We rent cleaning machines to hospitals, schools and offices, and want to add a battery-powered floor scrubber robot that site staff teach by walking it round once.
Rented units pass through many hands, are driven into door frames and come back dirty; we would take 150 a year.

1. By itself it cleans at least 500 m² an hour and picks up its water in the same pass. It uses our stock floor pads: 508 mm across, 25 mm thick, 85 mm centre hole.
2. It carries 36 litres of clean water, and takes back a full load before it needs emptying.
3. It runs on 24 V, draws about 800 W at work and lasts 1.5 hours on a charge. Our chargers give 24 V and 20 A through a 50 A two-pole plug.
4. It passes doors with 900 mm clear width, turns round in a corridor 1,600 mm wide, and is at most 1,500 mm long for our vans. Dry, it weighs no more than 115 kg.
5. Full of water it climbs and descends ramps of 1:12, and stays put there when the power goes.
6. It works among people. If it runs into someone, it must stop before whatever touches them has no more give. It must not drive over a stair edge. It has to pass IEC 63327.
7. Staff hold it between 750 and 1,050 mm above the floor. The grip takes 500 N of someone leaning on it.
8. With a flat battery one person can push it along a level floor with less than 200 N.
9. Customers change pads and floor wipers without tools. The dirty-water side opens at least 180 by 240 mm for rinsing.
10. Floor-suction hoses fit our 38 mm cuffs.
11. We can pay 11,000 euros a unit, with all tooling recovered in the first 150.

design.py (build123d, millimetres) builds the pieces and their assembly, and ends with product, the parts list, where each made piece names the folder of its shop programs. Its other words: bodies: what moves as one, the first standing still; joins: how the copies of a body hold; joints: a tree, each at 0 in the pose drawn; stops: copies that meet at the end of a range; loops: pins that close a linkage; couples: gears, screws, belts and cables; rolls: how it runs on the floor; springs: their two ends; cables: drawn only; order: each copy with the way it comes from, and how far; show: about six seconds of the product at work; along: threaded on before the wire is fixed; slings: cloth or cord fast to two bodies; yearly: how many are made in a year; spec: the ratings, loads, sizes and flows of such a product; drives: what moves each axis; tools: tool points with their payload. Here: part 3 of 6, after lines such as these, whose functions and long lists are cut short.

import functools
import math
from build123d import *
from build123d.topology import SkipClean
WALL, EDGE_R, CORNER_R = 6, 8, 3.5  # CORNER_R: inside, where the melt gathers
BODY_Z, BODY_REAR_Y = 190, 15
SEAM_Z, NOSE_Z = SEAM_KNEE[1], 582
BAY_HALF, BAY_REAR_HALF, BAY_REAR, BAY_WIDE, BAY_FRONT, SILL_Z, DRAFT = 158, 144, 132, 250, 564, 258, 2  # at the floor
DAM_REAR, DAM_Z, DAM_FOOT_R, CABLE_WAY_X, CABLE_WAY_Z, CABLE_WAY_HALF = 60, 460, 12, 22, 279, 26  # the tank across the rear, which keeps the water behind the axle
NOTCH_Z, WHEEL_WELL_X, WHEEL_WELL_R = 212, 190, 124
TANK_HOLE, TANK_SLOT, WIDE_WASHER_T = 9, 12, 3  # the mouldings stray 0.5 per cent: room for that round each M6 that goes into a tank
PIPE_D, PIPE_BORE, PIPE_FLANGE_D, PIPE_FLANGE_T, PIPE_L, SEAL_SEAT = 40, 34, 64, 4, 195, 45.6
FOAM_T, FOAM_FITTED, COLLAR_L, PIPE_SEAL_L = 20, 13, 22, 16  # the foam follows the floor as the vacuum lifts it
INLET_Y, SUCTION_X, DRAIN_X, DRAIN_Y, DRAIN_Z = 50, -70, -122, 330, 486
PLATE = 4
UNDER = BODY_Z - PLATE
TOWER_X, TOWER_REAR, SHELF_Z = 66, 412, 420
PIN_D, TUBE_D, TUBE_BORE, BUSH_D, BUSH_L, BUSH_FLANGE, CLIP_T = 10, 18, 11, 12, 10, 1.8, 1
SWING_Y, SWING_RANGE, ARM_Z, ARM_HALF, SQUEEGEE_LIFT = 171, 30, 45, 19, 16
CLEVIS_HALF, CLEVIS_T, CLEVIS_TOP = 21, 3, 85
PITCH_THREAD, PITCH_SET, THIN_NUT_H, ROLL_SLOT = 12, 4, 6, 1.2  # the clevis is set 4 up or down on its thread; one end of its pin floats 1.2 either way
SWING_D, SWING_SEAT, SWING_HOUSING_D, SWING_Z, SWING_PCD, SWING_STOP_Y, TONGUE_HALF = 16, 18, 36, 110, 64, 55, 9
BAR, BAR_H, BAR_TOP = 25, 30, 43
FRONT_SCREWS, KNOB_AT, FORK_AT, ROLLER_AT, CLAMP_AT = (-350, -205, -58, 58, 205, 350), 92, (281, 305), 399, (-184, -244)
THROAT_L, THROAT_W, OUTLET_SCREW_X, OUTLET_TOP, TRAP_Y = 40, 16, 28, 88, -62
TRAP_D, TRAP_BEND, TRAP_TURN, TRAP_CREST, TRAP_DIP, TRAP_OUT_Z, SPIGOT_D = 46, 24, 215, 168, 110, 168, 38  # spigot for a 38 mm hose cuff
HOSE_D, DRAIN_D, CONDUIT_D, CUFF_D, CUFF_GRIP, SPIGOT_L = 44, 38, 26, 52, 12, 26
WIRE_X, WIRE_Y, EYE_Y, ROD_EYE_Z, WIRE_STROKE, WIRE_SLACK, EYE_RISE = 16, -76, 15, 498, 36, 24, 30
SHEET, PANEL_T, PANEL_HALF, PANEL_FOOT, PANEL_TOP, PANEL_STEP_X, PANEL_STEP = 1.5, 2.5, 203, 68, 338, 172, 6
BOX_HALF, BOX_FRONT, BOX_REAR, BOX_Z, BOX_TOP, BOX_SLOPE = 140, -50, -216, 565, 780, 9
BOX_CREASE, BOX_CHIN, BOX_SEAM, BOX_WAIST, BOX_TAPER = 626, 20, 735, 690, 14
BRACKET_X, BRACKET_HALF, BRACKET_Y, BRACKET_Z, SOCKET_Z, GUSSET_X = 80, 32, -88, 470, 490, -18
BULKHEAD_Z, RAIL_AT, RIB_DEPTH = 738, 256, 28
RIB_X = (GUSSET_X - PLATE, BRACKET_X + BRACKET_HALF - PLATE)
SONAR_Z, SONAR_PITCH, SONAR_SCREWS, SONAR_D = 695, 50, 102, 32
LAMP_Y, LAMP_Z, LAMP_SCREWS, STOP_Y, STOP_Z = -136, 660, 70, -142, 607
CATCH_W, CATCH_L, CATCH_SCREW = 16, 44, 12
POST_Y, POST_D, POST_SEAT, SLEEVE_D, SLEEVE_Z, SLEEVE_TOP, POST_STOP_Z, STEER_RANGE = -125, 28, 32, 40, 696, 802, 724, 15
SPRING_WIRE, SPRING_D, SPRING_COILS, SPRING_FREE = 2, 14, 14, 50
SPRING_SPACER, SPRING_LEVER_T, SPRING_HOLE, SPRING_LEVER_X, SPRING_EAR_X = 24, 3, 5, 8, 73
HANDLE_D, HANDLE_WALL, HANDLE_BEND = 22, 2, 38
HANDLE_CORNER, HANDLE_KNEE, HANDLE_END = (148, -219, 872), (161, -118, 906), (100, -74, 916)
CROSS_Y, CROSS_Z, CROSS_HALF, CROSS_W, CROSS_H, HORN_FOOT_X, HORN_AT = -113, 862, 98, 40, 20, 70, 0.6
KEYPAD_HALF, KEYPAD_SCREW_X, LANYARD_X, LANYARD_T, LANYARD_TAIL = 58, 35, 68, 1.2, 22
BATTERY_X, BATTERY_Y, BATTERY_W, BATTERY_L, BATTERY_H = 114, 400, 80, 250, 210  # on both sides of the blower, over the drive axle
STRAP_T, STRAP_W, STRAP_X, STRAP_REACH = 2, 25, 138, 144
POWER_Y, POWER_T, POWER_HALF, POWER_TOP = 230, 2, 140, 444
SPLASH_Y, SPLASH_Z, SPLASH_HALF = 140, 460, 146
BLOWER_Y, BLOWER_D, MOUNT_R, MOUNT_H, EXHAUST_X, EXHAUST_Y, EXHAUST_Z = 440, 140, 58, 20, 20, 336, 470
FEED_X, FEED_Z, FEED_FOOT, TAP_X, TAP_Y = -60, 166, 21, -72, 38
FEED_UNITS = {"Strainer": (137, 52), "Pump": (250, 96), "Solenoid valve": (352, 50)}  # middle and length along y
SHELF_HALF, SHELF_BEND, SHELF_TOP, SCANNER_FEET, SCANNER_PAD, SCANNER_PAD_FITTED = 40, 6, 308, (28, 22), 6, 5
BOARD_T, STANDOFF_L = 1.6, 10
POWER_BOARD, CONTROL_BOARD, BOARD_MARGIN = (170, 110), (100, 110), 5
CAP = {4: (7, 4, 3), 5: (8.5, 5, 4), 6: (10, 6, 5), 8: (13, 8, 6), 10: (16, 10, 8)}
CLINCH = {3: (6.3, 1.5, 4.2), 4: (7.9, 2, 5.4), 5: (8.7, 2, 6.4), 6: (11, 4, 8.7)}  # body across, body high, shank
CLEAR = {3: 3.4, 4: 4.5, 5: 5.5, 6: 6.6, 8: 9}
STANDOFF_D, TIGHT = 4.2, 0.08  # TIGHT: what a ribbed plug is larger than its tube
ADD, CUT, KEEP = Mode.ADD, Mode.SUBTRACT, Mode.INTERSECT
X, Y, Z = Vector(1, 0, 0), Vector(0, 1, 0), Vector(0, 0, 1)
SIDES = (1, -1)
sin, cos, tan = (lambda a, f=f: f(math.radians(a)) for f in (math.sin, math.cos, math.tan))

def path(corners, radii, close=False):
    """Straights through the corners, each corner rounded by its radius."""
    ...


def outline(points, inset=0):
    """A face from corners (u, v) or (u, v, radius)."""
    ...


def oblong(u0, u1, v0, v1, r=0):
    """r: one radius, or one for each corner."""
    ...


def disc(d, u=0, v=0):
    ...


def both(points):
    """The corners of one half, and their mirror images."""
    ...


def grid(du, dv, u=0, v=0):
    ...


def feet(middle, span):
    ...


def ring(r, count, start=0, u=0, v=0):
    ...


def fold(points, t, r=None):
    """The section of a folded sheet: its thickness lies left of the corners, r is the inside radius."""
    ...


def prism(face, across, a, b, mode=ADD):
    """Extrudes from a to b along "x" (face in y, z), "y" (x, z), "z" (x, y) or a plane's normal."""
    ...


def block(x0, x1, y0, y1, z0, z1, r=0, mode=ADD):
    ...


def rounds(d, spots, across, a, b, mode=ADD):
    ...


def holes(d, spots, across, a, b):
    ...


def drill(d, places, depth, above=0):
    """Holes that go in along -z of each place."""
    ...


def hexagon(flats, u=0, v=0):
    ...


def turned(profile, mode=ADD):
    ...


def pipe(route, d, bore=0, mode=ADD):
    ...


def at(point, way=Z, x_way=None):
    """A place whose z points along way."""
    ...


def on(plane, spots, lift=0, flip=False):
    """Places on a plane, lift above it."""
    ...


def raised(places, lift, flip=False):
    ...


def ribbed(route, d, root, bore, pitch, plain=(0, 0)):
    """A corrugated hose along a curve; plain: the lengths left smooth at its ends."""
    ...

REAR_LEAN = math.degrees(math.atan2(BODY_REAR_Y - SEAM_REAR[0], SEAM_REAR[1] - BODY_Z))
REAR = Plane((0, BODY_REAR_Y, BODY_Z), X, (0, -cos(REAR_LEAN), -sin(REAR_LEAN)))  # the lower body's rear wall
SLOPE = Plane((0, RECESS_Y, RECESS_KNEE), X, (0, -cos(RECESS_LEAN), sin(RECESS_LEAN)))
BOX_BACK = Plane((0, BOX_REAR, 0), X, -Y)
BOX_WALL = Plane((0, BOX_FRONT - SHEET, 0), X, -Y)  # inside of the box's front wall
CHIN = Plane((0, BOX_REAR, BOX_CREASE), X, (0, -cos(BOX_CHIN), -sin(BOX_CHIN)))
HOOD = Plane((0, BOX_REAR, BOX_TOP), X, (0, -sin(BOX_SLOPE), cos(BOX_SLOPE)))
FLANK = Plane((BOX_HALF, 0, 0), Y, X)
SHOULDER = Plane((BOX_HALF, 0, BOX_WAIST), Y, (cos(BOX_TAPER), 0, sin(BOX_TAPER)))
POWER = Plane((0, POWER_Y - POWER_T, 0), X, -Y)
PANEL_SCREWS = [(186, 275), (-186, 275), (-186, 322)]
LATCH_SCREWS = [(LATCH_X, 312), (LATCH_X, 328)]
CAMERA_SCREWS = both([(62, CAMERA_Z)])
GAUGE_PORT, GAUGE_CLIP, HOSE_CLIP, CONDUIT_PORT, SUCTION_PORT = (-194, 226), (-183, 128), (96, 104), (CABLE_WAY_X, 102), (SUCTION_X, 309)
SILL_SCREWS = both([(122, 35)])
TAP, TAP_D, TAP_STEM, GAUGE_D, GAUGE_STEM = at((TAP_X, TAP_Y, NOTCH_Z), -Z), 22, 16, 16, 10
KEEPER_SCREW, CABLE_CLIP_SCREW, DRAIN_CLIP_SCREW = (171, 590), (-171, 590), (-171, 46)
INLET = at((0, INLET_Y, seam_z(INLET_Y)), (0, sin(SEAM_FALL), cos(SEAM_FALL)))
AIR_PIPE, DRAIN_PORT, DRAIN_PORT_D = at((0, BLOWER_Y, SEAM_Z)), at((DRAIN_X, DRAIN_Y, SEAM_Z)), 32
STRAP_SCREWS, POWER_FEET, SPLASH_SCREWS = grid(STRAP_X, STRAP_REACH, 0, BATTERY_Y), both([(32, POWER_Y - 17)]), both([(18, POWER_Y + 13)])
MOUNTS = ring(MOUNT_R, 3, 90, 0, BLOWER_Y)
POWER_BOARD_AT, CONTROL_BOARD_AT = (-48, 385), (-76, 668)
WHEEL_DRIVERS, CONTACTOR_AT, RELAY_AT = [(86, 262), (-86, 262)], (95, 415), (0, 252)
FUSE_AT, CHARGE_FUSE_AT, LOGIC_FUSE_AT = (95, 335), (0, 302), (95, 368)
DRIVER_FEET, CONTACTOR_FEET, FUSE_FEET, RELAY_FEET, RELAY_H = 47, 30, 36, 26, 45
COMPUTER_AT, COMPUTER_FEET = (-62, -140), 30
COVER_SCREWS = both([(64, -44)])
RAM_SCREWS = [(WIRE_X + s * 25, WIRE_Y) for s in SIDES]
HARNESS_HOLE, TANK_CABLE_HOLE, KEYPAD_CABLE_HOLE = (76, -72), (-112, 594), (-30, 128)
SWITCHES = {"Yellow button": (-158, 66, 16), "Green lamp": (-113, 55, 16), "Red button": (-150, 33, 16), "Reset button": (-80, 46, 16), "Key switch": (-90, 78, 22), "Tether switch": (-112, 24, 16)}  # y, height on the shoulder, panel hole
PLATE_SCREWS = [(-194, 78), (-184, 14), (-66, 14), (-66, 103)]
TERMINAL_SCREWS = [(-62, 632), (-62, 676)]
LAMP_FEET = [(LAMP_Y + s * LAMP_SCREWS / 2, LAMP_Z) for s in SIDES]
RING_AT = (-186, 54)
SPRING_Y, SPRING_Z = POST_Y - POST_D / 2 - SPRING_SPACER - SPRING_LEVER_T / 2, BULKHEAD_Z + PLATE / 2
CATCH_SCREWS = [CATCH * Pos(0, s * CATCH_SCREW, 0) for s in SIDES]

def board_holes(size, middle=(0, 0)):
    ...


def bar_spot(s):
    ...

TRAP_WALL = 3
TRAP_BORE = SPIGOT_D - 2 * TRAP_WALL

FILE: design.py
def trap_spot(out, z):
    return out * cos(TRAP_TURN), TRAP_Y + out * sin(TRAP_TURN), z


TRAP_MOUTHS = [at((0, 0, OUTLET_TOP), -Z), at((4 * TRAP_BEND, 0, TRAP_OUT_Z))]
TRAP_ENDS = raised(TRAP_MOUTHS[:1], PIPE_SEAL_L - 1) + raised(TRAP_MOUTHS[1:], SPIGOT_L)


def trap_form(inset=0):
    """The S-trap's outside, in the xz plane, with a spigot at each end."""
    leg, taper = 2 * TRAP_BEND, 7
    corners = [(0, OUTLET_TOP + taper), (0, TRAP_CREST), (leg, TRAP_CREST), (leg, TRAP_DIP), (2 * leg, TRAP_DIP), (2 * leg, TRAP_OUT_Z - taper)]
    with BuildPart() as p:
        pipe(path([(x, 0, z) for x, z in corners], [0, *[TRAP_BEND] * 4, 0]), TRAP_D - 2 * inset)
        for mouth, end, d in zip(TRAP_MOUTHS, TRAP_ENDS, (PIPE_D, SPIGOT_D)):
            r, length = d / 2 - inset, (end.position - mouth.position).length - inset
            with Locations(mouth):
                add(Solid.revolve(Plane.XZ * outline([(0, -taper), (TRAP_D / 2 - inset, -taper), (r, -inset / 4), (r, length), (0, length)]), 360, Axis.Z))
    return p.part


def make_trap():
    with BuildPart() as p:
        add(trap_form())
        add(trap_form(TRAP_WALL), mode=CUT)
        drill(TRAP_BORE, TRAP_ENDS, TRAP_WALL + 1, 1)
    return p.part


def make_cuff(length):
    """One end goes over a spigot, and the hose into the other."""
    plain, grip = HOSE_D / 2 - 1.25, SPIGOT_D / 2 - 1
    with BuildPart() as p:
        turned([(grip, 0, 1), (CUFF_D / 2, 0, 1), (CUFF_D / 2 - 1.5, length, 1), (plain, length), (plain, length - CUFF_GRIP), (17, length - CUFF_GRIP), (17, SPIGOT_L + 1), (grip, SPIGOT_L + 1)])
    return p.part


CUFF_L, PORT_CUFF_L, HOSE_BEND = 58, 48, 70
PORT = on(REAR, [SUCTION_PORT], PANEL_T)[0]


def make_suction_hose():
    corners = [trap_spot(4 * TRAP_BEND, TRAP_OUT_Z + CUFF_L - CUFF_GRIP), trap_spot(4 * TRAP_BEND, 262), (-48, -184, 361), *((PORT * Pos(0, 0, PORT_CUFF_L + k)).position for k in (122, -CUFF_GRIP))]
    with BuildPart() as p:
        ribbed(path(corners, [0, *[HOSE_BEND] * 3, 0]), HOSE_D, HOSE_D - 5, 34, 7.5, (52, CUFF_GRIP + 2))
    return p.part


ELBOW_SCREWS = [(SUCTION_PORT[0] + s * 16, SUCTION_PORT[1] - 29) for s in SIDES]
ELBOW_TOP = INLET * Pos(0, 0, -PIPE_FLANGE_T - FOAM_FITTED)


def make_suction_elbow():
    """From the hose's port in, across to the middle, and up to the standpipe."""
    start, way, end = on(REAR, [SUCTION_PORT])[0].position, -REAR.z_dir, ELBOW_TOP.position
    corner = start + way * ((end - start).dot(Plane(INLET).y_dir) / way.dot(Plane(INLET).y_dir))
    bends, radii = [corner, corner - X * SUCTION_X], [0, 36, 22, 0]
    with BuildPart() as p:
        pipe(path([start, *bends, end], radii), 40)
        rounds(SPIGOT_D, [SUCTION_PORT], REAR, 0, PANEL_T + SPIGOT_L)
        prism(oblong(SUCTION_PORT[0] - 30, SUCTION_PORT[0] + 30, SUCTION_PORT[1] - 37, SUCTION_PORT[1] + 24, 7), REAR, -9, 0)
        rounds(PIPE_FLANGE_D, [(0, 0)], Plane(ELBOW_TOP), -4, 0)
        pipe(path([start - way * 32, *bends, end + INLET.z_axis.direction], radii), 33, mode=CUT)
        holes(5, ELBOW_SCREWS, REAR, -9, 0)
    return p.part


DRAIN_CLIP_OFF, DRAIN_CLIP_H, DRAIN_CUFF_L = -9, 60, 50
DRAIN_END = at(SLOPE.from_local_coords((DRAIN_CLIP_SCREW[0] + DRAIN_CLIP_OFF, DRAIN_CLIP_SCREW[1] - 12, SHEET + DRAIN_CLIP_H)), SLOPE.y_dir, -X)
DRAIN_ROUTE = Edge.make_spline([Vector(q) for q in [(DRAIN_X, DRAIN_Y - 50, DRAIN_Z), (DRAIN_X, 180, DRAIN_Z), (DRAIN_X, 60, DRAIN_Z), (DRAIN_X - 4, -20, DRAIN_Z + 2), (-156, -88, 501), (-192, -132, 546), (-201, -139, 605), (-200, -114, 670), (-190, -72, 732), DRAIN_END.position]], [-Y, DRAIN_END.z_axis.direction])


def make_drain_hose():
    with BuildPart() as p:
        ribbed(DRAIN_ROUTE, DRAIN_D, DRAIN_D - 4, 30, 6, (290, CUFF_GRIP + 2))
        rounds(DRAIN_D + 2, [(DRAIN_X, DRAIN_Z)], "y", DRAIN_Y - 52, DRAIN_Y - 26)
        holes(DRAIN_PORT_D - 1.7, [(DRAIN_X, DRAIN_Z)], "y", DRAIN_Y - 53, DRAIN_Y)
    return p.part


def make_hose_clamp():
    r = DRAIN_D / 2 + 1
    with BuildPart() as p:
        prism(disc(2 * r + 1) - disc(2 * r - 0.6), "z", -4.5, 4.5)
        block(r, r + 8, -8, 8, -5, 5, 1)
        rounds(7, [(r + 4, 0)], "y", 8, 14)
    return p.part

def make_drain_cap():
    with BuildPart() as p:
        turned([(18, -CUFF_GRIP), (22, -CUFF_GRIP, 1), (22, DRAIN_CUFF_L - 14), (24, DRAIN_CUFF_L - 14), (24, DRAIN_CUFF_L, -3), (0, DRAIN_CUFF_L), (0, DRAIN_CUFF_L - 4), (15, DRAIN_CUFF_L - 4), (15, 0), (18, 0)])
    return p.part


def make_drain_clip():
    """An open ring on a stand-off, into which the drain hose's cuff snaps."""
    middle = (DRAIN_CLIP_OFF, DRAIN_CLIP_H)
    with BuildPart() as p:
        block(-9, 9, -8, 8, 0, DRAIN_CLIP_H, 2)
        rounds(52, [middle], "y", -8, 8)
        holes(44, [middle], "y", -9, 9)
        prism(Pos(*middle) * outline(both([(21.3, 0), (21.3, 7), (27, 13), (27, 30)])), "y", -9, 9, CUT)
        holes(CLEAR[6], [(0, 0)], "z", 0, 4)
        holes(11.5, [(0, 0)], "z", 4, DRAIN_CLIP_H)
    return p.part


def make_arm():
    nose = SWING_Y - TUBE_D / 2
    with BuildPart() as p:
        prism(outline(both([(ARM_HALF - 2, nose), (ARM_HALF + 8, 120, 50), (ARM_HALF + 8, 22, 45), (108, -28, 14), (102, -66, 10), (68, -74, 8), (56, -32, 14)])), "z", BAR_TOP, BAR_TOP + PLATE)
        for x, y in (bar_spot(s * KNOB_AT) for s in SIDES):  # open slots: a squeegee that is caught breaks away
            block(x - 4.5, x + 4.5, y - 40, y + 4.5, 0, 60, 4.5, CUT)
        holes(CLEAR[6], [(0, EYE_Y)], "z", 0, 60)
    return p.part


def make_knob():
    with BuildPart() as p:
        turned([(0, -20), (4, -20, 0.6), (4, 0), (9, 0), (9, 8), (16, 11, -1), (16, 20, -3), (0, 20)])
        holes(9, ring(17.5, 6), "z", 6, 22)
    return p.part


def make_eye(shank, rise, ring_r, wire):
    """An M6 eye bolt; its ring lies in the xz plane."""
    with BuildPart() as p:
        turned([(0, -shank), (3, -shank, 0.5), (3, 0), (7, 0), (7, 3), (wire / 2 + 0.5, 5), (wire / 2 + 0.5, rise - ring_r), (0, rise - ring_r)])
        with Locations(Location((0, 0, rise), (90, 0, 0))):
            Torus(ring_r, wire / 2)
    return p.part


def make_clevis():
    x, r = CLEVIS_HALF + CLEVIS_T, (PIN_D + 0.3) / 2
    with BuildPart() as p:
        prism(fold([(x, ARM_Z - 15), (x, CLEVIS_TOP), (-x, CLEVIS_TOP), (-x, ARM_Z - 15)], CLEVIS_T, 4), "y", -17, 17)
        prism(outline([(-17, 100), (-17, ARM_Z - 15, 14), (17, ARM_Z - 15, 14), (17, 100)]), "x", -x, x, KEEP)
        holes(2 * r, [(0, ARM_Z)], "x", 0, x)
        prism(oblong(-r, r, ARM_Z - ROLL_SLOT - r, ARM_Z + ROLL_SLOT + r, r), "x", -x, 0, CUT)  # the squeegee rolls with the floor in this slot
        prism(outline(both([(16, 16), (16, 17), (TONGUE_HALF, 60), (TONGUE_HALF, 78, 3)])), "z", CLEVIS_TOP - CLEVIS_T, CLEVIS_TOP)  # this tongue meets the swing stop
        holes(PITCH_THREAD + 0.5, [(0, 0)], "z", 0, 100)
    return p.part


def make_swing_stop():
    gap = (SWING_STOP_Y + PLATE) * tan(SWING_RANGE) + TONGUE_HALF / cos(SWING_RANGE)
    with BuildPart() as p:
        prism(outline(both([(36, UNDER), (36, 132, 8), (gap + 16, 112, 8), (gap + 16, CLEVIS_TOP - 12, 4), (gap, CLEVIS_TOP - 12), (gap, CLEVIS_TOP + 6, 2)])), "y", 0, PLATE)
    return p.part


SWING_BORE_TOP = UNDER - 12
SWING_PIN_TOP, SWING_TAP = SWING_BORE_TOP + BUSH_FLANGE + 0.2, 14
PITCH_FOOT, PITCH_COLLAR = CLEVIS_TOP - CLEVIS_T - THIN_NUT_H - PITCH_SET - 2, CLEVIS_TOP + THIN_NUT_H + PITCH_SET + 4
TOMMY_D, TOMMY_Z = 4, PITCH_COLLAR + 4.5
SWING_PIN = [(0, PITCH_FOOT), (PITCH_THREAD / 2, PITCH_FOOT, 1), (PITCH_THREAD / 2, PITCH_COLLAR), (11, PITCH_COLLAR, 0.5), (11, SWING_Z - BUSH_FLANGE - 0.1, 0.5), (SWING_D / 2 - 0.02, SWING_Z - BUSH_FLANGE - 0.1), (SWING_D / 2 - 0.02, SWING_PIN_TOP, 0.5), (0, SWING_PIN_TOP)]
SWING_HOUSING = [(SWING_SEAT / 2, SWING_Z, 0.5), (SWING_HOUSING_D / 2, SWING_Z, 1), (SWING_HOUSING_D / 2, UNDER - 18), (22, UNDER - 14), (22, UNDER - 6), (39.5, UNDER - 6, 0.5), (39.5, UNDER, 0.5), (17, UNDER, 0.5), (17, SWING_BORE_TOP), (SWING_SEAT / 2, SWING_BORE_TOP, 0.5)]
STEER_WINDOW = SLEEVE_D / 2 * sin(STEER_RANGE + math.degrees(math.asin(CAP[10][0] / SLEEVE_D)))  # the stop screw's spacer meets its sides


def make_swing_pin():
    """Turned by a tommy bar, it screws the clevis up or down: that sets the squeegee's pitch, until its tips press as its middle does."""
    with BuildPart() as p:
        turned(SWING_PIN)
        holes(6, [(0, 0)], "z", SWING_PIN_TOP - SWING_TAP, SWING_PIN_TOP)
        holes(TOMMY_D, [(0, TOMMY_Z)], "y", -SWING_D, SWING_D)
    return p.part


def make_swing_housing():
    with BuildPart() as p:
        turned(SWING_HOUSING)
        holes(CLEAR[6], ring(SWING_PCD / 2, 4, 45), "z", UNDER - 6, UNDER)
    return p.part


WIRE_RAM_D, WIRE_RAM_H = 32, 150


def make_wire_actuator():
    with BuildPart() as p:
        rounds(WIRE_RAM_D, [(0, 0)], "z", 0, WIRE_RAM_H)
        block(-30, 30, -17, 17, -3, 0, 8)
        holes(8.1, [(0, 0)], "z", -3, 100)
        holes(CLEAR[4], [(x - WIRE_X, 0) for x, _ in RAM_SCREWS], "z", -3, 0)
    return p.part


def make_wire_actuator_rod():
    eye = ROD_EYE_Z - BOX_Z
    with BuildPart() as p:
        rounds(8, [(0, 0)], "z", eye + 8, 60)
        with Locations(Location((0, 0, eye), (0, 90, 0))):
            Torus(8, 2.5)
    return p.part


HOOK_L = 62


def make_snap_hook():
    loop = path([(-9, 0, 0), (9, 0, 0), (6, 0, -HOOK_L), (-6, 0, -HOOK_L)], [8, 8, 5.5, 5.5], True)
    with BuildPart() as p:
        pipe(loop, 4.5)
        block(-5, 5, -3, 3, -HOOK_L - 34, -HOOK_L - 16, 2.9)  # ferrule of the wire's eye
        with Locations(Location((0, 0, -HOOK_L - 7), (0, 90, 0))):
            Torus(9.5, 1.6)
    return p.part


# ---------------------------------------------------------------- rear panel, box and handlebar
def make_lower_panel():
    notch = (DRAIN_X - 29, DRAIN_X + 24)
    foot = both([(-PANEL_HALF, PANEL_FOOT + PANEL_STEP, 3), (-PANEL_STEP_X, PANEL_FOOT + PANEL_STEP, 2), (-PANEL_STEP_X, PANEL_FOOT, 2)])
    with BuildPart() as p:
        prism(outline([*foot, (PANEL_HALF, PANEL_TOP, 3), (146, PANEL_TOP, 3), (146, PANEL_TOP + 20, 3), (notch[1], PANEL_TOP + 20, 3), (notch[1], 274, 20), (notch[0], 274, 20), (notch[0], PANEL_TOP, 3), (-PANEL_HALF, PANEL_TOP, 3)]), REAR, 0, PANEL_T)
        holes(TANK_HOLE, [*PANEL_SCREWS, *LATCH_SCREWS, GAUGE_CLIP], REAR, 0, PANEL_T)
        holes(SPIGOT_D + 1, [SUCTION_PORT], REAR, 0, PANEL_T)
        holes(CLEAR[4], ELBOW_SCREWS, REAR, 0, PANEL_T)
        holes(CLINCH[5][2], [HOSE_CLIP], REAR, 0, PANEL_T)
        holes(CONDUIT_D + 2, [CONDUIT_PORT], REAR, 0, PANEL_T)
        prism(oblong(-PANEL_HALF - 1, GAUGE_PORT[0] + 12, GAUGE_PORT[1] - 12, GAUGE_PORT[1] + 12, (0, 11, 11, 0)), REAR, 0, PANEL_T, CUT)
    return p.part


def behind_panel():
    """Trims a bracket to the lower panel's face."""
    prism(oblong(-300, 300, 0, 500), REAR, -100, PANEL_T, CUT)


SOCKET_W, SOCKET_H, SOCKET_SCREW = 37, 17, 22.5  # 50 A two-pole battery connector


def make_box_bracket():
    with BuildPart() as p:
        prism(fold([(BRACKET_X - BRACKET_HALF, 0), (BRACKET_X - BRACKET_HALF, BRACKET_Y), (BRACKET_X + BRACKET_HALF, BRACKET_Y), (BRACKET_X + BRACKET_HALF, 0)], PANEL_T), "z", BRACKET_Z, BOX_Z)
        behind_panel()
        block(0, 200, -38, 0, 545, 600, mode=CUT)
        prism(oblong(BRACKET_X - SOCKET_W / 2, BRACKET_X + SOCKET_W / 2, SOCKET_Z - SOCKET_H / 2, SOCKET_Z + SOCKET_H / 2, 1), "y", BRACKET_Y - 1, BRACKET_Y + 4, CUT)
        holes(CLEAR[3], feet((BRACKET_X, SOCKET_Z), SOCKET_SCREW), "y", BRACKET_Y - 1, BRACKET_Y + 4)
    return p.part


def make_gusset():
    with BuildPart() as p:
        prism(outline([(0, 490), (0, 545), (-38, 545), (-38, BOX_Z), (-150, BOX_Z), (-150, BOX_Z - 8, 3), (-34, 490, 8)]), "x", GUSSET_X - PLATE, GUSSET_X)
        behind_panel()
    return p.part


def make_box_spine():
    """It stands on the gusset, and with the bulkhead takes the handlebar's load off the thin hood."""
    front, floor = BOX_FRONT - SHEET, BOX_Z + SHEET
    with BuildPart() as p:
        prism(outline([(front, floor + 5), (front - 5, floor), (-96, floor), (-96, 620), (-84, BULKHEAD_Z), (front, BULKHEAD_Z)]), "x", GUSSET_X - PLATE, GUSSET_X)
    return p.part


def make_post_bulkhead():
    """Its two ears hold the springs that centre the handlebar."""
    out, back = SPRING_EAR_X + 7, POST_Y - 26
    ear = [(40, POST_Y - 6, 8), (out, POST_Y - 6, 8), (out, SPRING_Y - 7, 5), (SPRING_EAR_X - 6, SPRING_Y - 7, 5), (SPRING_EAR_X - 6, back, 4)]
    with BuildPart() as p:
        prism(outline(both([(50, BOX_FRONT - SHEET), *ear])), "z", BULKHEAD_Z, BULKHEAD_Z + PLATE)
        holes(SLEEVE_D + 0.3, [(0, POST_Y)], "z", BULKHEAD_Z, BULKHEAD_Z + PLATE)
        holes(SPRING_HOLE, feet((0, SPRING_Y), SPRING_EAR_X), "z", BULKHEAD_Z, BULKHEAD_Z + PLATE)
    return p.part


def inside_panel(height, depth):
    """(y, z) of a place depth in front of the lower panel."""
    return tuple(REAR.from_local_coords((0, height, -depth)))[1:]


def make_panel_rib():
    top = SILL_Z + PLATE
    foot = BODY_REAR_Y - (top - BODY_Z) * tan(REAR_LEAN)
    with BuildPart() as p:
        prism(outline([(foot, top), (foot + RIB_DEPTH, top), (*inside_panel(RAIL_AT + 50, RIB_DEPTH), 20), (*inside_panel(PANEL_TOP + 14, 10), 4), inside_panel(PANEL_TOP + 14, 0)]), "x", 0, PLATE)
        prism(oblong(-10, 10, RAIL_AT - 0.15, RAIL_AT + PLATE + 0.15), REAR, -12.3, 1, CUT)
    return p.part


def make_panel_rail():
    with BuildPart() as p:
        prism(oblong(-146, 146, RAIL_AT, RAIL_AT + PLATE), REAR, -24, 0)
        for x in RIB_X:
            prism(oblong(x - 0.15, x + PLATE + 0.15, RAIL_AT, RAIL_AT + PLATE), REAR, -24, -12, CUT)
    return p.part


def make_sill_plate():
    with BuildPart() as p:
        block(-138, 138, BODY_REAR_Y - (SILL_Z - BODY_Z) * tan(REAR_LEAN), DAM_REAR - DAM_FOOT_R - 2, SILL_Z, SILL_Z + PLATE, (0, 0, 8, 8))
        holes(TANK_HOLE, SILL_SCREWS, "z", SILL_Z, SILL_Z + PLATE)
    return p.part


def box_half(z):
    return BOX_HALF - max(z - BOX_WAIST, 0) * tan(BOX_TAPER)


def hood_z(y):
    return BOX_TOP + (y - BOX_REAR) * tan(BOX_SLOPE)


CHIN_Y = BOX_REAR + (BOX_CREASE - BOX_Z) * tan(BOX_CHIN)
BOX_FACE = outline(both([(BOX_HALF, BOX_Z - 1), (BOX_HALF, BOX_WAIST), (box_half(830), 830)]))


def make_box_base():
    """Front wall, floor, and the lip that the cover is screwed to."""
    lip_y = CHIN_Y + SHEET / cos(BOX_CHIN)
    with BuildPart() as p:
        prism(fold([(lip_y - 32 * tan(BOX_CHIN), BOX_Z + 32), (lip_y, BOX_Z), (BOX_FRONT, BOX_Z), (BOX_FRONT, hood_z(BOX_FRONT - SHEET) - SHEET / cos(BOX_SLOPE))], SHEET), "x", -BOX_HALF, BOX_HALF)
        prism(BOX_FACE, "y", -300, 0, KEEP)
        for s in SIDES:
            block(*sorted((s * 90, s * 150)), -300, lip_y + 6, 500, 620, mode=CUT)
        holes(CLINCH[4][2], COVER_SCREWS, CHIN, -4, 0)
        holes(CLINCH[4][2], RAM_SCREWS, "z", BOX_Z, BOX_Z + SHEET)
        holes(CLEAR[4], feet(COMPUTER_AT, COMPUTER_FEET), "z", BOX_Z, BOX_Z + SHEET)
        holes(WIRE_RAM_D + 1, [(WIRE_X, WIRE_Y)], "z", BOX_Z, BOX_Z + SHEET)
        holes(22, [HARNESS_HOLE], "z", BOX_Z, BOX_Z + SHEET)
        holes(STANDOFF_D, board_holes(CONTROL_BOARD, CONTROL_BOARD_AT), BOX_WALL, -SHEET, 0)
        holes(22, [TANK_CABLE_HOLE], BOX_WALL, -SHEET, 0)
    return p.part


def make_box_hood():
    with BuildPart() as p:
        prism(fold([(BOX_FRONT, hood_z(BOX_FRONT)), (BOX_REAR, BOX_TOP), (BOX_REAR, BOX_SEAM)], SHEET), "x", -BOX_HALF, BOX_HALF)
        for s in SIDES:
            rear, front, foot = (s * box_half(z) for z in (BOX_TOP - 2, hood_z(BOX_FRONT) - 2, BOX_SEAM))
            prism(outline([(rear, BOX_REAR + 2), (front, BOX_FRONT + 1), (s * 150, BOX_FRONT + 1), (s * 150, BOX_REAR + 2)]), "z", BOX_TOP - 6, 830, CUT)
            prism(outline([(foot, BOX_SEAM), (rear, BOX_TOP - 4), (rear, 830), (s * 150, 830), (s * 150, BOX_SEAM)]), "y", BOX_REAR - 1, BOX_REAR + 2, CUT)
        holes(SLEEVE_D + 0.75, [(0, (POST_Y - BOX_REAR) / cos(BOX_SLOPE) - SHEET / 2 * tan(BOX_SLOPE))], HOOD, -3, 1)
        holes(10, [KEYPAD_CABLE_HOLE], HOOD, -3, 1)
    return p.part


def make_box_side(side):
    front, rear = BOX_FRONT - SHEET, BOX_REAR + SHEET
    high = lambda y: (hood_z(y) - SHEET / cos(BOX_SLOPE) - BOX_WAIST) / cos(BOX_TAPER)
    chin = CHIN_Y + SHEET / cos(BOX_CHIN)
    with BuildPart() as p:
        prism(fold([(BOX_HALF, BOX_Z + SHEET), (BOX_HALF, BOX_WAIST), (box_half(830), 830)], SHEET), "y", rear, front)
        prism(outline([(front + 1, high(front + 1)), (rear + 2, high(rear + 2)), (rear - 1, high(rear) - 3), (rear - 1, 160), (front + 1, 160)]), SHOULDER, -3, 1, CUT)
        prism(outline([(rear, BOX_CREASE + 1), (chin + 0.3, BOX_Z), (rear, BOX_Z)]), FLANK, -3, 1, CUT)
        prism(outline([(front - 4, BOX_Z), (front + 1, BOX_Z + 5), (front + 1, BOX_Z)]), FLANK, -3, 1, CUT)
        holes(CLEAR[4], LAMP_FEET, FLANK, -3, 1)
        holes(8, [(LAMP_Y, LAMP_Z)], FLANK, -3, 1)
        drill(CLEAR[3], CATCH_SCREWS, 3, 1)
        if side > 0:
            holes(22.3, [(STOP_Y, STOP_Z)], FLANK, -3, 1)  # IEC 60947-5-1 panel hole
            holes(CLEAR[4], TERMINAL_SCREWS, FLANK, -3, 1)
            for y, v, d in SWITCHES.values():
                holes(d + 0.3, [(y, v)], SHOULDER, -3, 1)
            holes(CLINCH[3][2], PLATE_SCREWS, SHOULDER, -3, 1)
        else:
            holes(CLINCH[6][2], [RING_AT], SHOULDER, -3, 1)
            mirror(about=Plane.YZ, mode=Mode.REPLACE)
    return p.part


def make_box_cover():
    with BuildPart() as p:
        prism(fold([(BOX_REAR, BOX_SEAM - 0.6), (BOX_REAR, BOX_CREASE), (CHIN_Y, BOX_Z)], SHEET), "x", -BOX_HALF, BOX_HALF)
        prism(BOX_FACE, "y", -300, 0, KEEP)
        holes(SONAR_D + 1, feet((0, SONAR_Z), SONAR_PITCH / 2), BOX_BACK, -SHEET, 0)
        holes(CLEAR[4], feet((0, SONAR_Z), SONAR_SCREWS / 2), BOX_BACK, -SHEET, 0)
        holes(CLEAR[4], COVER_SCREWS, CHIN, -SHEET, 0)
    return p.part


def make_cover_tongue():
    """It holds the cover's top edge behind the hood."""
    with BuildPart() as p:
        prism(oblong(-60, 60, BOX_SEAM - 16, BOX_SEAM + 7, 3), "y", BOX_REAR + SHEET, BOX_REAR + 2 * SHEET)
    return p.part


def make_cover_catch():
    """It lies over the cover's edge, and keeps it in line with the box's side."""
    with BuildPart() as p:
        block(-CATCH_W / 2, CATCH_W / 2, -CATCH_L / 2, CATCH_L / 2, 0, 2, 2)
        prism(outline([(4 - CATCH_L / 2, 2), (CATCH_L / 2 - 2, 2), (CATCH_L / 2 - 2, 9, 2), (0, 9), (4 - CATCH_L / 2, 6, 1)]), "x", -6, 6)
        holes(3, [(0, s * CATCH_SCREW) for s in SIDES], "z", 0, 5.5)
    return p.part


SWITCH_PLATE_T = 1


def make_switch_plate():
    with BuildPart() as p:
        prism(outline([(-190, 6, 3), (-59, 6, 3), (-59, 112, 3), (-203, 86, 3)]), "z", 0, SWITCH_PLATE_T)
        for y, v, d in SWITCHES.values():
            holes(d + 0.3, [(y, v)], "z", 0, SWITCH_PLATE_T)
        holes(CLEAR[3], PLATE_SCREWS, "z", 0, SWITCH_PLATE_T)
    return p.part


def switch_body(d, depth):
    """The threaded barrel that goes through the panel, with its two tags."""
    rounds(d, [(0, 0)], "z", -depth, 0)
    for s in SIDES:
        block(s * 4 - 0.4, s * 4 + 0.4, -1.5, 1.5, -depth - 6, -depth)


def make_button(square=False, dome=3):
    with BuildPart() as p:
        switch_body(16, 22)
        if square:
            block(-10, 10, -10, 10, 0, 6, 1)
            block(-8, 8, -8, 8, 6, 10, 1)
        else:
            turned([(0, 0), (9.5, 0), (9.5, 5, 1), (7.5, 5), (7.5, 11, -dome), (0, 11)])
    return p.part


def make_key_switch():
    with BuildPart() as p:
        switch_body(22, 30)
        turned([(0, 0), (13, 0), (13, 6, 2), (8, 6), (8, 11, 1), (0, 11)])
        prism(outline([(-4, 11), (4, 11), (11, 19, 3), (11, 34, 7), (-11, 34, 7), (-11, 19, 3)]), "x", -1.2, 1.2)
        holes(6, [(0, 28)], "x", -2, 2)
        with Locations((0, -13, 28)):
            Torus(10, 0.9)  # key ring
    return p.part


def make_tether_switch():
    with BuildPart() as p:
        switch_body(16, 22)
        turned([(0, 0), (10, 0), (10, 4), (7, 4), (7, 7), (11, 7), (11, 10), (6, 10), (6, 15, -2), (0, 15)])
    return p.part


def make_stop_button():
    with BuildPart() as p:
        switch_body(22, 40)
        turned([(0, 0), (15, 0), (15, 14, 1), (17, 14), (17, 30), (30, 30, -3), (30, 46, -9), (12, 52, -30), (0, 52)])
    return p.part


def make_ring_nut(d):
    with BuildPart() as p:
        prism(hexagon(d + 4), "z", 0, 4)
        holes(d, [(0, 0)], "z", 0, 4)
    return p.part


def make_lamp():
    with BuildPart() as p:
        loft([oblong(-68, 68, -20, 20, 8), Pos(0, 0, 12) * oblong(-66, 66, -19, 19, 8), Pos(0, 0, 27) * oblong(-52, 52, -10, 10, 7)], ruled=True)
        for v in (-6, 0, 6):  # ribs of the lens
            prism(outline([(v - 2.5, 27), (v + 2.5, 27), (v, 28.5)]), "x", -46, 46)
        holes(4, feet((0, 0), LAMP_SCREWS / 2), "z", 0, 10)
    return p.part


def make_sonar():
    """Two transducers that stand through a panel from behind."""
    with BuildPart() as p:
        block(-58, 58, -19, 19, -16, 0, 4)
        rounds(SONAR_D, feet((0, 0), SONAR_PITCH / 2), "z", 0, SHEET + 4)
        holes(SONAR_D - 6, feet((0, 0), SONAR_PITCH / 2), "z", SHEET, SHEET + 4)
        holes(4, feet((0, 0), SONAR_SCREWS / 2), "z", -10, 0)
    return p.part


def make_charge_socket():
    w, h = SOCKET_W / 2 - 0.3, SOCKET_H / 2 - 0.3
    with BuildPart() as p:
        block(-w, w, -h, h, -12, 14, 1.5)
        block(-SOCKET_SCREW - 3.5, SOCKET_SCREW + 3.5, -h, h, -PANEL_T - 8, -PANEL_T, 2)
        for s in SIDES:
            block(s * 8.5 - 7, s * 8.5 + 7, -6, 6, 3, 14, mode=CUT)
        holes(3, feet((0, 0), SOCKET_SCREW), "z", -12, 0)
    return p.part


CONDUIT_END = on(REAR, [CONDUIT_PORT])[0]
CONDUIT_POINTS = [Vector(q) for q in [(HARNESS_HOLE[0], -54, 468), (68, -54, 438), (44, -54, 392), (26, -52, 340), (22, -34, 301), (CONDUIT_END * Pos(0, 0, -4)).position]]
CONDUIT_ROUTE = Edge.make_spline(CONDUIT_POINTS, [-Z, -REAR.z_dir])


def make_conduit():
    with BuildPart() as p:
        ribbed(CONDUIT_ROUTE, CONDUIT_D, CONDUIT_D - 3, 20, 6, (4, 14))
    return p.part


def make_hose_clip():
    with BuildPart() as p:
        block(-24, 30, -11, 11, 0, 3, 2)
        rounds(44, [(-6, 27)], "y", -9, 9)
        block(-14, 2, -9, 9, 0, 8)
        holes(38, [(-6, 27)], "y", -9, 9)
        block(-21, 9, -10, 10, 30, 60, mode=CUT)
        holes(CLEAR[5], [(22, 0)], "z", 0, 3)
    return p.part


def make_gauge_elbow():
    route, r = path([(0, 0, -WALL - 5), (0, 0, 13), (-6, -22, 13)], [0, 8, 0]), GAUGE_STEM / 2
    with BuildPart() as p:
        pipe(route, GAUGE_STEM)
        rounds(16, [(0, 0)], "z", 2, 4.5)
        turned([(0, -WALL - 4), (r - 0.2, -WALL - 4), (r + 0.5, -WALL - 2), (0, -WALL - 2)])  # barb
        pipe(route, 6, mode=CUT)
    return p.part


def make_gauge_clip():
    with BuildPart() as p:
        block(-12, 7, -7, 7, 0, 1.5, 2)
        rounds(17, [(-17, 8.5)], "y", -6, 6)
        block(-17, -8, -6, 6, 0, 1.5)
        holes(14.5, [(-17, 8.5)], "y", -7, 7)
        holes(CLEAR[6], [(0, 0)], "z", 0, 2)
    return p.part


SLEEVE = [(POST_SEAT / 2, SLEEVE_Z, 0.5), (SLEEVE_D / 2, SLEEVE_Z, 0.5), (SLEEVE_D / 2, SLEEVE_TOP, 0.5), (POST_SEAT / 2, SLEEVE_TOP, 0.5)]
POST_SHOULDER, POST_TOP = SLEEVE_TOP + BUSH_FLANGE + 2, CROSS_Z - CROSS_H / 2
POST = [(0, SLEEVE_Z), (POST_D / 2 - 0.02, SLEEVE_Z, 1), (POST_D / 2 - 0.02, POST_SHOULDER), (17, POST_SHOULDER), (17, POST_TOP, 1), (0, POST_TOP)]
MAGNET_L, MAGNET_H, MAGNET_GAP, COLLAR_T, STEER_WINDOW_H = 10, 5, 1.5, 2, 16.8
SENSOR_SCREW_Z, SENSOR_BOSS = 6, 26.5  # one screw holds the steering sensor's cup to the sleeve


def make_post_sleeve():
    with BuildPart() as p:
        turned(SLEEVE)
        prism(oblong(-STEER_WINDOW, STEER_WINDOW, POST_STOP_Z - STEER_WINDOW_H / 2, POST_STOP_Z + STEER_WINDOW_H / 2, 4.5), "y", -30, -8, CUT)
        holes(4, [(0, SLEEVE_Z + SENSOR_SCREW_Z)], "y", -30, -8)
    return p.part


def make_post():
    with BuildPart() as p:
        turned(POST)
        holes(10, [(0, POST_STOP_Z)], "y", -20, 20)
        holes(6, [(0, 0)], "z", SLEEVE_Z, SLEEVE_Z + MAGNET_L + 4)
    return p.part


def make_post_collar():
    with BuildPart() as p:
        rounds(56, [(0, 0)], "z", 0, COLLAR_T)
        holes(POST_D + 0.4, [(0, 0)], "z", 0, COLLAR_T)
    return p.part


def make_steering_sensor():
    """It reads the magnet in the post's end across a gap, and carries no load."""
    floor = -MAGNET_H - MAGNET_GAP
    with BuildPart() as p:
        turned([(0, -26), (23, -26, 2), (23, 12), (SLEEVE_D / 2 + 0.05, 12, 0.5), (SLEEVE_D / 2 + 0.05, -3), (8, -3), (8, floor), (0, floor)])
        block(-5, 5, -SENSOR_BOSS, -21, SENSOR_SCREW_Z - 5, SENSOR_SCREW_Z + 5)
        holes(CLEAR[4], [(0, SENSOR_SCREW_Z)], "y", -SENSOR_BOSS, -19)
    return p.part


def make_magnet_screw():
    with BuildPart() as p:
        turned([(0, -MAGNET_L), (3, -MAGNET_L, 0.6), (3, 0), (0, 0)])
        prism(hexagon(10), "z", 0, MAGNET_H)
    return p.part


def make_spring_lever():
    """The stop screw clamps it to the post, over a spacer that meets the sleeve's window."""
    rise = SPRING_Z - POST_STOP_Z
    with BuildPart() as p:
        prism(outline(both([(10, -10, 8), (SPRING_LEVER_X + 6, rise - 4, 8), (SPRING_LEVER_X + 6, rise + 6, 5)])), "z", 0, SPRING_LEVER_T)
        holes(10.5, [(0, 0)], "z", 0, SPRING_LEVER_T)
        holes(SPRING_HOLE, feet((0, rise), SPRING_LEVER_X), "z", 0, SPRING_LEVER_T)
    return p.part


def hook_reach(t):
    """From the middle of a spring's hole in a plate of thickness t to the middle of the hook that bears in it."""
    return SPRING_HOLE / 2 + math.sqrt((SPRING_D / 2 - SPRING_WIRE) ** 2 - (t / 2) ** 2)


SPRING_START = SPRING_LEVER_X + hook_reach(SPRING_LEVER_T)
SPRING_SPAN = SPRING_EAR_X - hook_reach(PLATE) - SPRING_START


def make_centring_spring():
    """Stretched from 50 to 61 inside its hooks; the pair gives 0.3 N m a degree."""
    r, lead, ease = (SPRING_D - SPRING_WIRE) / 2, 5, 30
    height = SPRING_SPAN - 2 * lead
    coil = Edge.make_helix(height / (SPRING_COILS + (90 - 2 * ease) / 360), height, r, (0, 0, lead)).rotate(Axis.Z, ease)
    first = Edge.make_three_point_arc((-r, 0, 0), (0, 0, -r), (r, 0, 0))
    last = Edge.make_three_point_arc((0, r, SPRING_SPAN), (0, 0, SPRING_SPAN + r), (0, -r, SPRING_SPAN))
    into, out = (Edge.make_spline([a @ 1, b @ 0], [a % 1, b % 0]) for a, b in ((first, coil), (coil, last)))
    with BuildPart() as p:
        pipe(Wire([first, into, coil, out, last]), SPRING_WIRE)
    return p.part


HANDLE = both([HANDLE_CORNER, HANDLE_KNEE, HANDLE_END])
HANDLE = [Vector(q) for q in HANDLE[3:] + HANDLE[:3]]
HANDLE_ENDS = [at(HANDLE[a], HANDLE[a] - HANDLE[b]) for a, b in ((0, 1), (-1, -2))]


def make_handlebar():
    route = path(HANDLE, [0, *[HANDLE_BEND] * 4, 0])
    with BuildPart() as p:
        pipe(route, HANDLE_D, HANDLE_D - 2 * HANDLE_WALL)
    return p.part


def make_tube_plug():
    r = (HANDLE_D + TIGHT) / 2 - HANDLE_WALL
    with BuildPart() as p:
        turned([(0, -12), (r, -12, 1), (r, 0), (HANDLE_D / 2, 0), (HANDLE_D / 2, 3, -2), (0, 3)])
    return p.part


CROSS_MITRE, CROSS_WALL, HORN_W, HORN_H = 45, 2, 30, 20


def make_crossbar():
    rake = CROSS_H * tan(CROSS_MITRE) / 2
    with BuildPart() as p:
        prism(oblong(-CROSS_W / 2, CROSS_W / 2, -CROSS_H / 2, CROSS_H / 2, 3), "x", -150, 150)
        prism(oblong(CROSS_WALL - CROSS_W / 2, CROSS_W / 2 - CROSS_WALL, CROSS_WALL - CROSS_H / 2, CROSS_H / 2 - CROSS_WALL, 1), "x", -150, 150, CUT)
        prism(outline(both([(CROSS_HALF - 2 * rake, -CROSS_H / 2), (CROSS_HALF, CROSS_H / 2)])), "y", -50, 50, KEEP)
        holes(CLEAR[4], feet((0, 0), KEYPAD_SCREW_X), "y", -50, 50)
    return p.part


def make_crossbar_cap():
    half = CROSS_H / 2 / sin(CROSS_MITRE) - 0.6
    with BuildPart() as p:
        block(0.5 - CROSS_W / 2, CROSS_W / 2 - 0.5, -half, half, 0, CROSS_WALL, 3)
    return p.part


def horn_frame(side):
    """A horn's own frame, its length to the bar's axis, and in that frame the crossbar's normal and the bar's direction."""
    flip = lambda v: Vector(side * v.X, v.Y, v.Z)
    foot, way = flip(Vector(HORN_FOOT_X, CROSS_Y, CROSS_Z + CROSS_H / 2)), flip(Vector(HANDLE_END) - Vector(HANDLE_KNEE))
    run = flip(Vector(HANDLE_KNEE)) + way * HORN_AT - foot
    frame = Plane(foot, run, run.cross(way) * side)
    return frame, run.length, [Vector(n.dot(frame.x_dir), n.dot(frame.y_dir), n.dot(frame.z_dir)) for n in (Z, way.normalized())]


HORN_SHORT = 3  # it is sawn this far short of the bar's axis


def make_horn(side):
    """Coped to the handlebar, so that one seam runs all round and shuts it."""
    _, length, (first, bar) = horn_frame(side)
    with BuildPart() as p:
        prism(oblong(-HORN_W / 2, HORN_W / 2, -HORN_H / 2, HORN_H / 2, 3), "x", -40, length + 40)
        prism(oblong(CROSS_WALL - HORN_W / 2, HORN_W / 2 - CROSS_WALL, CROSS_WALL - HORN_H / 2, HORN_H / 2 - CROSS_WALL, 1), "x", -40, length + 40, CUT)
        split(bisect_by=Plane((0, 0, 0), z_dir=first), keep=Keep.TOP)
        split(bisect_by=Plane((length - HORN_SHORT, 0, 0), z_dir=X - bar * bar.X), keep=Keep.BOTTOM)
        holes(HANDLE_D, [(0, 0)], Plane((length, 0, 0), z_dir=bar), -HORN_W, HORN_W)
    return p.part


KEYPAD_Y, KEYPAD_TOP, KEYPAD_FALL = CROSS_Y - CROSS_W / 2, 910, 7
KEYPAD = Plane((0, KEYPAD_Y, KEYPAD_TOP), X, (0, -sin(KEYPAD_FALL), cos(KEYPAD_FALL)))


def make_switch_housing():
    top = [(KEYPAD_Y, KEYPAD_TOP, 4), (KEYPAD_Y - 46, KEYPAD_TOP - 46 * tan(KEYPAD_FALL), 4), (-203, 895, 4), (-205, 874)]
    with BuildPart() as p:
        prism(outline([*top, (-170, 854), (KEYPAD_Y, 854)]), "x", -KEYPAD_HALF, KEYPAD_HALF)
        prism(outline([*top, (-205, 840), (KEYPAD_Y, 840)], 3), "x", 3 - KEYPAD_HALF, KEYPAD_HALF - 3, CUT)
        rounds(12, feet((0, CROSS_Z), KEYPAD_SCREW_X), "y", KEYPAD_Y - 14, KEYPAD_Y)
        holes(5, feet((0, CROSS_Z), KEYPAD_SCREW_X), "y", KEYPAD_Y - 14, KEYPAD_Y)
        holes(10, [(0, -24)], KEYPAD, -5, 1)
    return p.part


def make_keypad():
    with BuildPart() as p:
        block(6 - KEYPAD_HALF, KEYPAD_HALF - 6, -43, -5, 0, 0.8, 3)
        for s in SIDES:
            prism(outline([(s * 14, -38, 3), (s * 36, -38, 3), (s * 46, -24, 3), (s * 36, -10, 3), (s * 14, -10, 3)]), "z", 0.8, 1.8)
    return p.part

def make_lanyard_loop():
    r = HANDLE_D / 2
    with BuildPart() as p:
        turned([(r, -11), (r + LANYARD_T, -11), (r + LANYARD_T, 11), (r, 11)])
        prism(outline(both([(7, -r - LANYARD_TAIL), (11, -r - 8), (11, -r - 0.5)])), Plane.ZY, -LANYARD_T, LANYARD_T)  # its two ends, drawn together
    return p.part


# ---------------------------------------------------------------- battery, blower, water and electrics
MAT_T = 6
BATTERY_TOP = BODY_Z + MAT_T + BATTERY_H
POLES, POLE_D, POLE_H = [(-16, s * 100) for s in SIDES], 20, 10
PAD_FOAM, BATTERY_PLAY = 4, 0.4


def make_battery_stop():
    """An angle at each side of a battery; its foot lies under it, beside the mat."""
    with BuildPart() as p:
        prism(fold([(0, 24), (0, 0), (14, 0)], STRAP_T), "x", -55, 55)
    return p.part


def make_battery_mat():
    with BuildPart() as p:
        block(14 - BATTERY_W / 2, BATTERY_W / 2 - 14, 4 - BATTERY_L / 2, BATTERY_L / 2 - 4, 0, MAT_T, 8)
    return p.part


def make_battery():
    with BuildPart() as p:
        block(-BATTERY_W / 2, BATTERY_W / 2, -BATTERY_L / 2, BATTERY_L / 2, 0, BATTERY_H, 10)
        chamfer(p.edges().group_by(Axis.Z)[-1] + p.edges().group_by(Axis.Z)[0], 3)
        rounds(POLE_D, POLES, "z", BATTERY_H, BATTERY_H + POLE_H)
    return p.part


def make_pole_boot():
    r = POLE_D / 2
    with BuildPart() as p:
        turned([(r - 0.3, 0), (r + 2.5, 0), (r + 2.5, POLE_H + 3, -2), (3.6, POLE_H + 3), (3.6, POLE_H), (r - 0.3, POLE_H)])
    return p.part


STRAP_LEG, STRAP_TOP = BATTERY_L / 2 + BATTERY_PLAY, BATTERY_TOP + PAD_FOAM * 0.7
STRAP_LINE = [(-STRAP_REACH - 12, BODY_Z, 0), (-STRAP_LEG, BODY_Z, 0), (-STRAP_LEG, STRAP_TOP, 0), (STRAP_LEG, STRAP_TOP, 0), (STRAP_LEG, BODY_Z, 0), (STRAP_REACH + 12, BODY_Z, 0)]


def make_battery_strap():
    with BuildPart() as p:
        prism(fold(STRAP_LINE, STRAP_T), "y", -STRAP_W / 2, STRAP_W / 2)
        holes(CLEAR[6], feet((0, 0), STRAP_REACH), "z", BODY_Z, BODY_Z + STRAP_T)
    return p.part


def make_battery_pad():
    with BuildPart() as p:
        block(-100, 100, -STRAP_W / 2, STRAP_W / 2, 0, PAD_FOAM, 3)
    return p.part


def make_power_plate():
    ear = SPLASH_Z - POWER_T
    with BuildPart() as p:
        prism(fold([(POWER_Y - 28, BODY_Z), (POWER_Y, BODY_Z), (POWER_Y, ear), (POWER_Y + 22, ear)], POWER_T), "x", -POWER_HALF, POWER_HALF)
        for s in SIDES:
            prism(outline([(s * 66, 180), (s * 66, 222, 6), (s * 150, 222), (s * 150, 180)]), "y", 0, 300, CUT)
            prism(outline([(s * 30, 470), (s * 30, POWER_TOP, 6), (s * 150, POWER_TOP), (s * 150, 470)]), "y", 0, 300, CUT)  # the cables cross here
        holes(CLINCH[6][2], POWER_FEET, "z", BODY_Z, BODY_Z + POWER_T)
        holes(CLINCH[4][2], SPLASH_SCREWS, "z", ear, SPLASH_Z)
        holes(STANDOFF_D, board_holes(POWER_BOARD, POWER_BOARD_AT), POWER, -POWER_T, 0)
        holes(CLINCH[4][2], POWER_SCREWS, POWER, -POWER_T, 0)
    return p.part


def make_splash_cover():
    """It roofs the electrics and shuts them off from the wet joints behind; it is open below, for the cables and the heat."""
    with BuildPart() as p:
        prism(fold(both([(SPLASH_HALF, POWER_Y), (SPLASH_HALF, SPLASH_Y)]), SHEET), "z", BODY_Z + 20, SPLASH_Z - 2)
        prism(fold([(SPLASH_Y, POWER_TOP), (SPLASH_Y, SPLASH_Z), (POWER_Y + 24, SPLASH_Z)], SHEET), "x", 3 - SPLASH_HALF, SPLASH_HALF - 3)
        prism(oblong(CONDUIT_PORT[0] - 22, CONDUIT_PORT[0] + 22, BODY_Z, 316, 12), "y", SPLASH_Y - SHEET, SPLASH_Y, CUT)
        holes(CLEAR[4], SPLASH_SCREWS, "z", SPLASH_Z, SPLASH_Z + SHEET)
    return p.part


POWER_SCREWS = [*(s for middle in WHEEL_DRIVERS for s in feet(middle, DRIVER_FEET)), *feet(CONTACTOR_AT, CONTACTOR_FEET), *feet(RELAY_AT, RELAY_FEET), *(s for middle in (FUSE_AT, CHARGE_FUSE_AT, LOGIC_FUSE_AT) for s in feet(middle, FUSE_FEET))]
FOOT_T = 3


def footed(span, half, depth):
    """A case that stands on two screwed feet."""
    block(-span - 6, span + 6, -8, 8, 0, FOOT_T, 3)
    block(6 - span, span - 6, -half, half, 0, depth, 3)
    holes(CLEAR[4], feet((0, 0), span), "z", 0, FOOT_T)


def make_wheel_driver():
    with BuildPart() as p:
        footed(DRIVER_FEET, 30, 20)
        for k in range(-3, 4):
            block(k * 11 - 1.5, k * 11 + 1.5, -28, 28, 20, 28)
        for s in SIDES:  # keyed sockets for supply and motor
            block(-12, 12, *sorted((s * 30, s * 36)), 5, 17)
    return p.part


def make_contactor():
    with BuildPart() as p:
        footed(CONTACTOR_FEET, 22, 30)
        rounds(8, feet((0, 0), 13), "z", 30, 38)
    return p.part


def make_safety_relay():
    with BuildPart() as p:
        footed(RELAY_FEET, 32, RELAY_H - 8)
        for s in SIDES:  # plug-in terminals
            block(-18, 18, *sorted((s * 18, s * 30)), RELAY_H - 8, RELAY_H, 1)
    return p.part


def make_fuse_holder():
    with BuildPart() as p:
        footed(FUSE_FEET, 11, 18)
        rounds(8, feet((0, 0), 20), "z", 18, 28)
        block(-11, 11, -6, 6, 18, 25, 1)
    return p.part


def make_board(size):
    with BuildPart() as p:
        block(-size[0] / 2, size[0] / 2, -size[1] / 2, size[1] / 2, 0, BOARD_T)
        holes(3.2, board_holes(size), "z", 0, BOARD_T)
    return p.part


COMPUTER_H = 38


def make_computer():
    with BuildPart() as p:
        block(-58, 58, -40, 40, 0, COMPUTER_H - 8, 4)
        for k in range(-5, 6):
            block(k * 10 - 1.5, k * 10 + 1.5, -38, 38, COMPUTER_H - 8, COMPUTER_H)
        holes(4, feet((0, 0), COMPUTER_FEET), "z", 0, 10)
    return p.part


def make_terminal_block():
    with BuildPart() as p:
        block(-7, 7, -28, 28, 0, 18, 1)
        holes(4, [(0, -22), (0, 22)], "z", 0, 10)
    return p.part


BLOWER_Z, BLOWER_TOP = SHELF_Z + PLATE + MOUNT_H, SEAM_Z - PIPE_FLANGE_T - FOAM_FITTED
BLOWER_FOOT, EXHAUST_D, EXHAUST_END = BLOWER_Z - 66, 40, -84


def make_blower():
    with BuildPart() as p:
        turned([(0, BLOWER_FOOT), (36, BLOWER_FOOT, 4), (43, BLOWER_FOOT + 20), (43, BLOWER_Z), (BLOWER_D / 2, BLOWER_Z, -4), (BLOWER_D / 2, BLOWER_TOP - 6, -8), (34, BLOWER_TOP - 4), (34, BLOWER_TOP), (17, BLOWER_TOP), (17, BLOWER_TOP - 14), (60, BLOWER_TOP - 14), (60, BLOWER_Z + 14), (0, BLOWER_Z + 14)])
        rounds(EXHAUST_D, [(EXHAUST_X, EXHAUST_Z)], "y", EXHAUST_END, -56)
        holes(EXHAUST_D - 6, [(EXHAUST_X, EXHAUST_Z)], "y", EXHAUST_END, -40)
        holes(6, [(x, y - BLOWER_Y) for x, y in MOUNTS], "z", BLOWER_Z, BLOWER_Z + 11)
    return p.part


def make_rubber_mount():
    with BuildPart() as p:
        turned([(3, 0), (9, 0), (9, MOUNT_H), (3, MOUNT_H), (3, MOUNT_H + 8, 0.5), (0, MOUNT_H + 8), (0, 9), (3, 9)])
    return p.part


EXHAUST_LEG, EXHAUST_SOCKET, EXHAUST_FOOT = 32, 12, UNDER - 4
EXHAUST_TOP = EXHAUST_Z - EXHAUST_LEG + EXHAUST_SOCKET


def make_exhaust_elbow():
    route = path([(0, EXHAUST_LEG, 0), (0, 0, 0), (0, 0, -EXHAUST_LEG)], [0, 25, 0])
    with BuildPart() as p:
        pipe(route, EXHAUST_D + 8, EXHAUST_D - 4)
        drill(EXHAUST_D, [at((0, EXHAUST_LEG, 0), Y), at((0, 0, -EXHAUST_LEG), -Z)], EXHAUST_SOCKET, 1)
    return p.part


def make_exhaust_pipe():
    with BuildPart() as p:
        prism(disc(EXHAUST_D) - disc(EXHAUST_D - 4), "z", EXHAUST_FOOT, EXHAUST_TOP)
    return p.part


def make_feed_unit(name):
    """Strainer, pump or valve: hung by two feet, with a barb at each end."""
    half, drop = FEED_UNITS[name][1] / 2, UNDER - FEED_Z
    with BuildPart() as p:
        block(-FEED_FOOT - 5, FEED_FOOT + 5, -8, 8, -FOOT_T, 0, 2)
        block(-16, 16, 12 - half, half - 12, -drop - 14, 0, 4)
        rounds(8, [(0, -drop)], "y", -half + 2, half - 2)
        rounds({"Strainer": 30, "Pump": 30, "Solenoid valve": 24}[name], [(0, 0)], "z", -drop - 40, -drop)
        holes(5, [(0, -drop)], "y", -half, half)
        holes(CLEAR[4], feet((0, 0), FEED_FOOT), "z", -FOOT_T, 0)
    return p.part


TAP_BARB, TAP_BRANCH = 22, [Vector(-48, 0, -13), Vector(-48, -38, -13), Vector(-64, -38, -3)]


def make_tap():
    """It hangs from the notch's roof; one branch feeds the pump, the other the level tube."""
    r = TAP_STEM / 2
    with BuildPart() as p:
        turned([(0, WALL + 5), (r - 0.6, WALL + 5), (r + 0.5, WALL + 2), (r, WALL + 2), (r, -2), (12, -2), (12, FEED_Z - NOTCH_Z - 8, 2), (0, FEED_Z - NOTCH_Z - 8)])
        block(-54, 0, -12, 12, -24, -2, 4)
        rounds(8, [(0, FEED_Z - NOTCH_Z)], "y", 0, TAP_BARB)
        pipe(path(TAP_BRANCH, [0, 8, 0]), 10)
        prism(hexagon(10, -26, -13), "y", -17, -12)
        holes(6, [(0, 0)], "z", FEED_Z - NOTCH_Z, WALL + 5)
        holes(6, [(0, -13)], "x", TAP_BRANCH[0].X, 0)
        pipe(path(TAP_BRANCH, [0, 8, 0]), 5, mode=CUT)
        holes(5, [(0, FEED_Z - NOTCH_Z)], "y", 0, TAP_BARB)
    return p.part


def make_scanner():
    with BuildPart() as p:
        block(-38, 38, -32, 38, 0, 26, 8)
        turned([(0, 26), (27, 26), (33, 52), (33, 60, -4), (0, 60)])
        holes(5, grid(*SCANNER_FEET), "z", 0, 10)
    return p.part


def make_camera():
    with BuildPart() as p:
        block(-72, 72, -10, 10, 0, FOOT_T, 4)
        block(-50, 50, -14, 14, 0, 26, 12)
        holes(12, [(-32, 0), (0, 0), (32, 0)], "z", 24, 26)
        holes(TANK_HOLE, [(u, 0) for u, _ in CAMERA_SCREWS], "z", 0, FOOT_T)
    return p.part
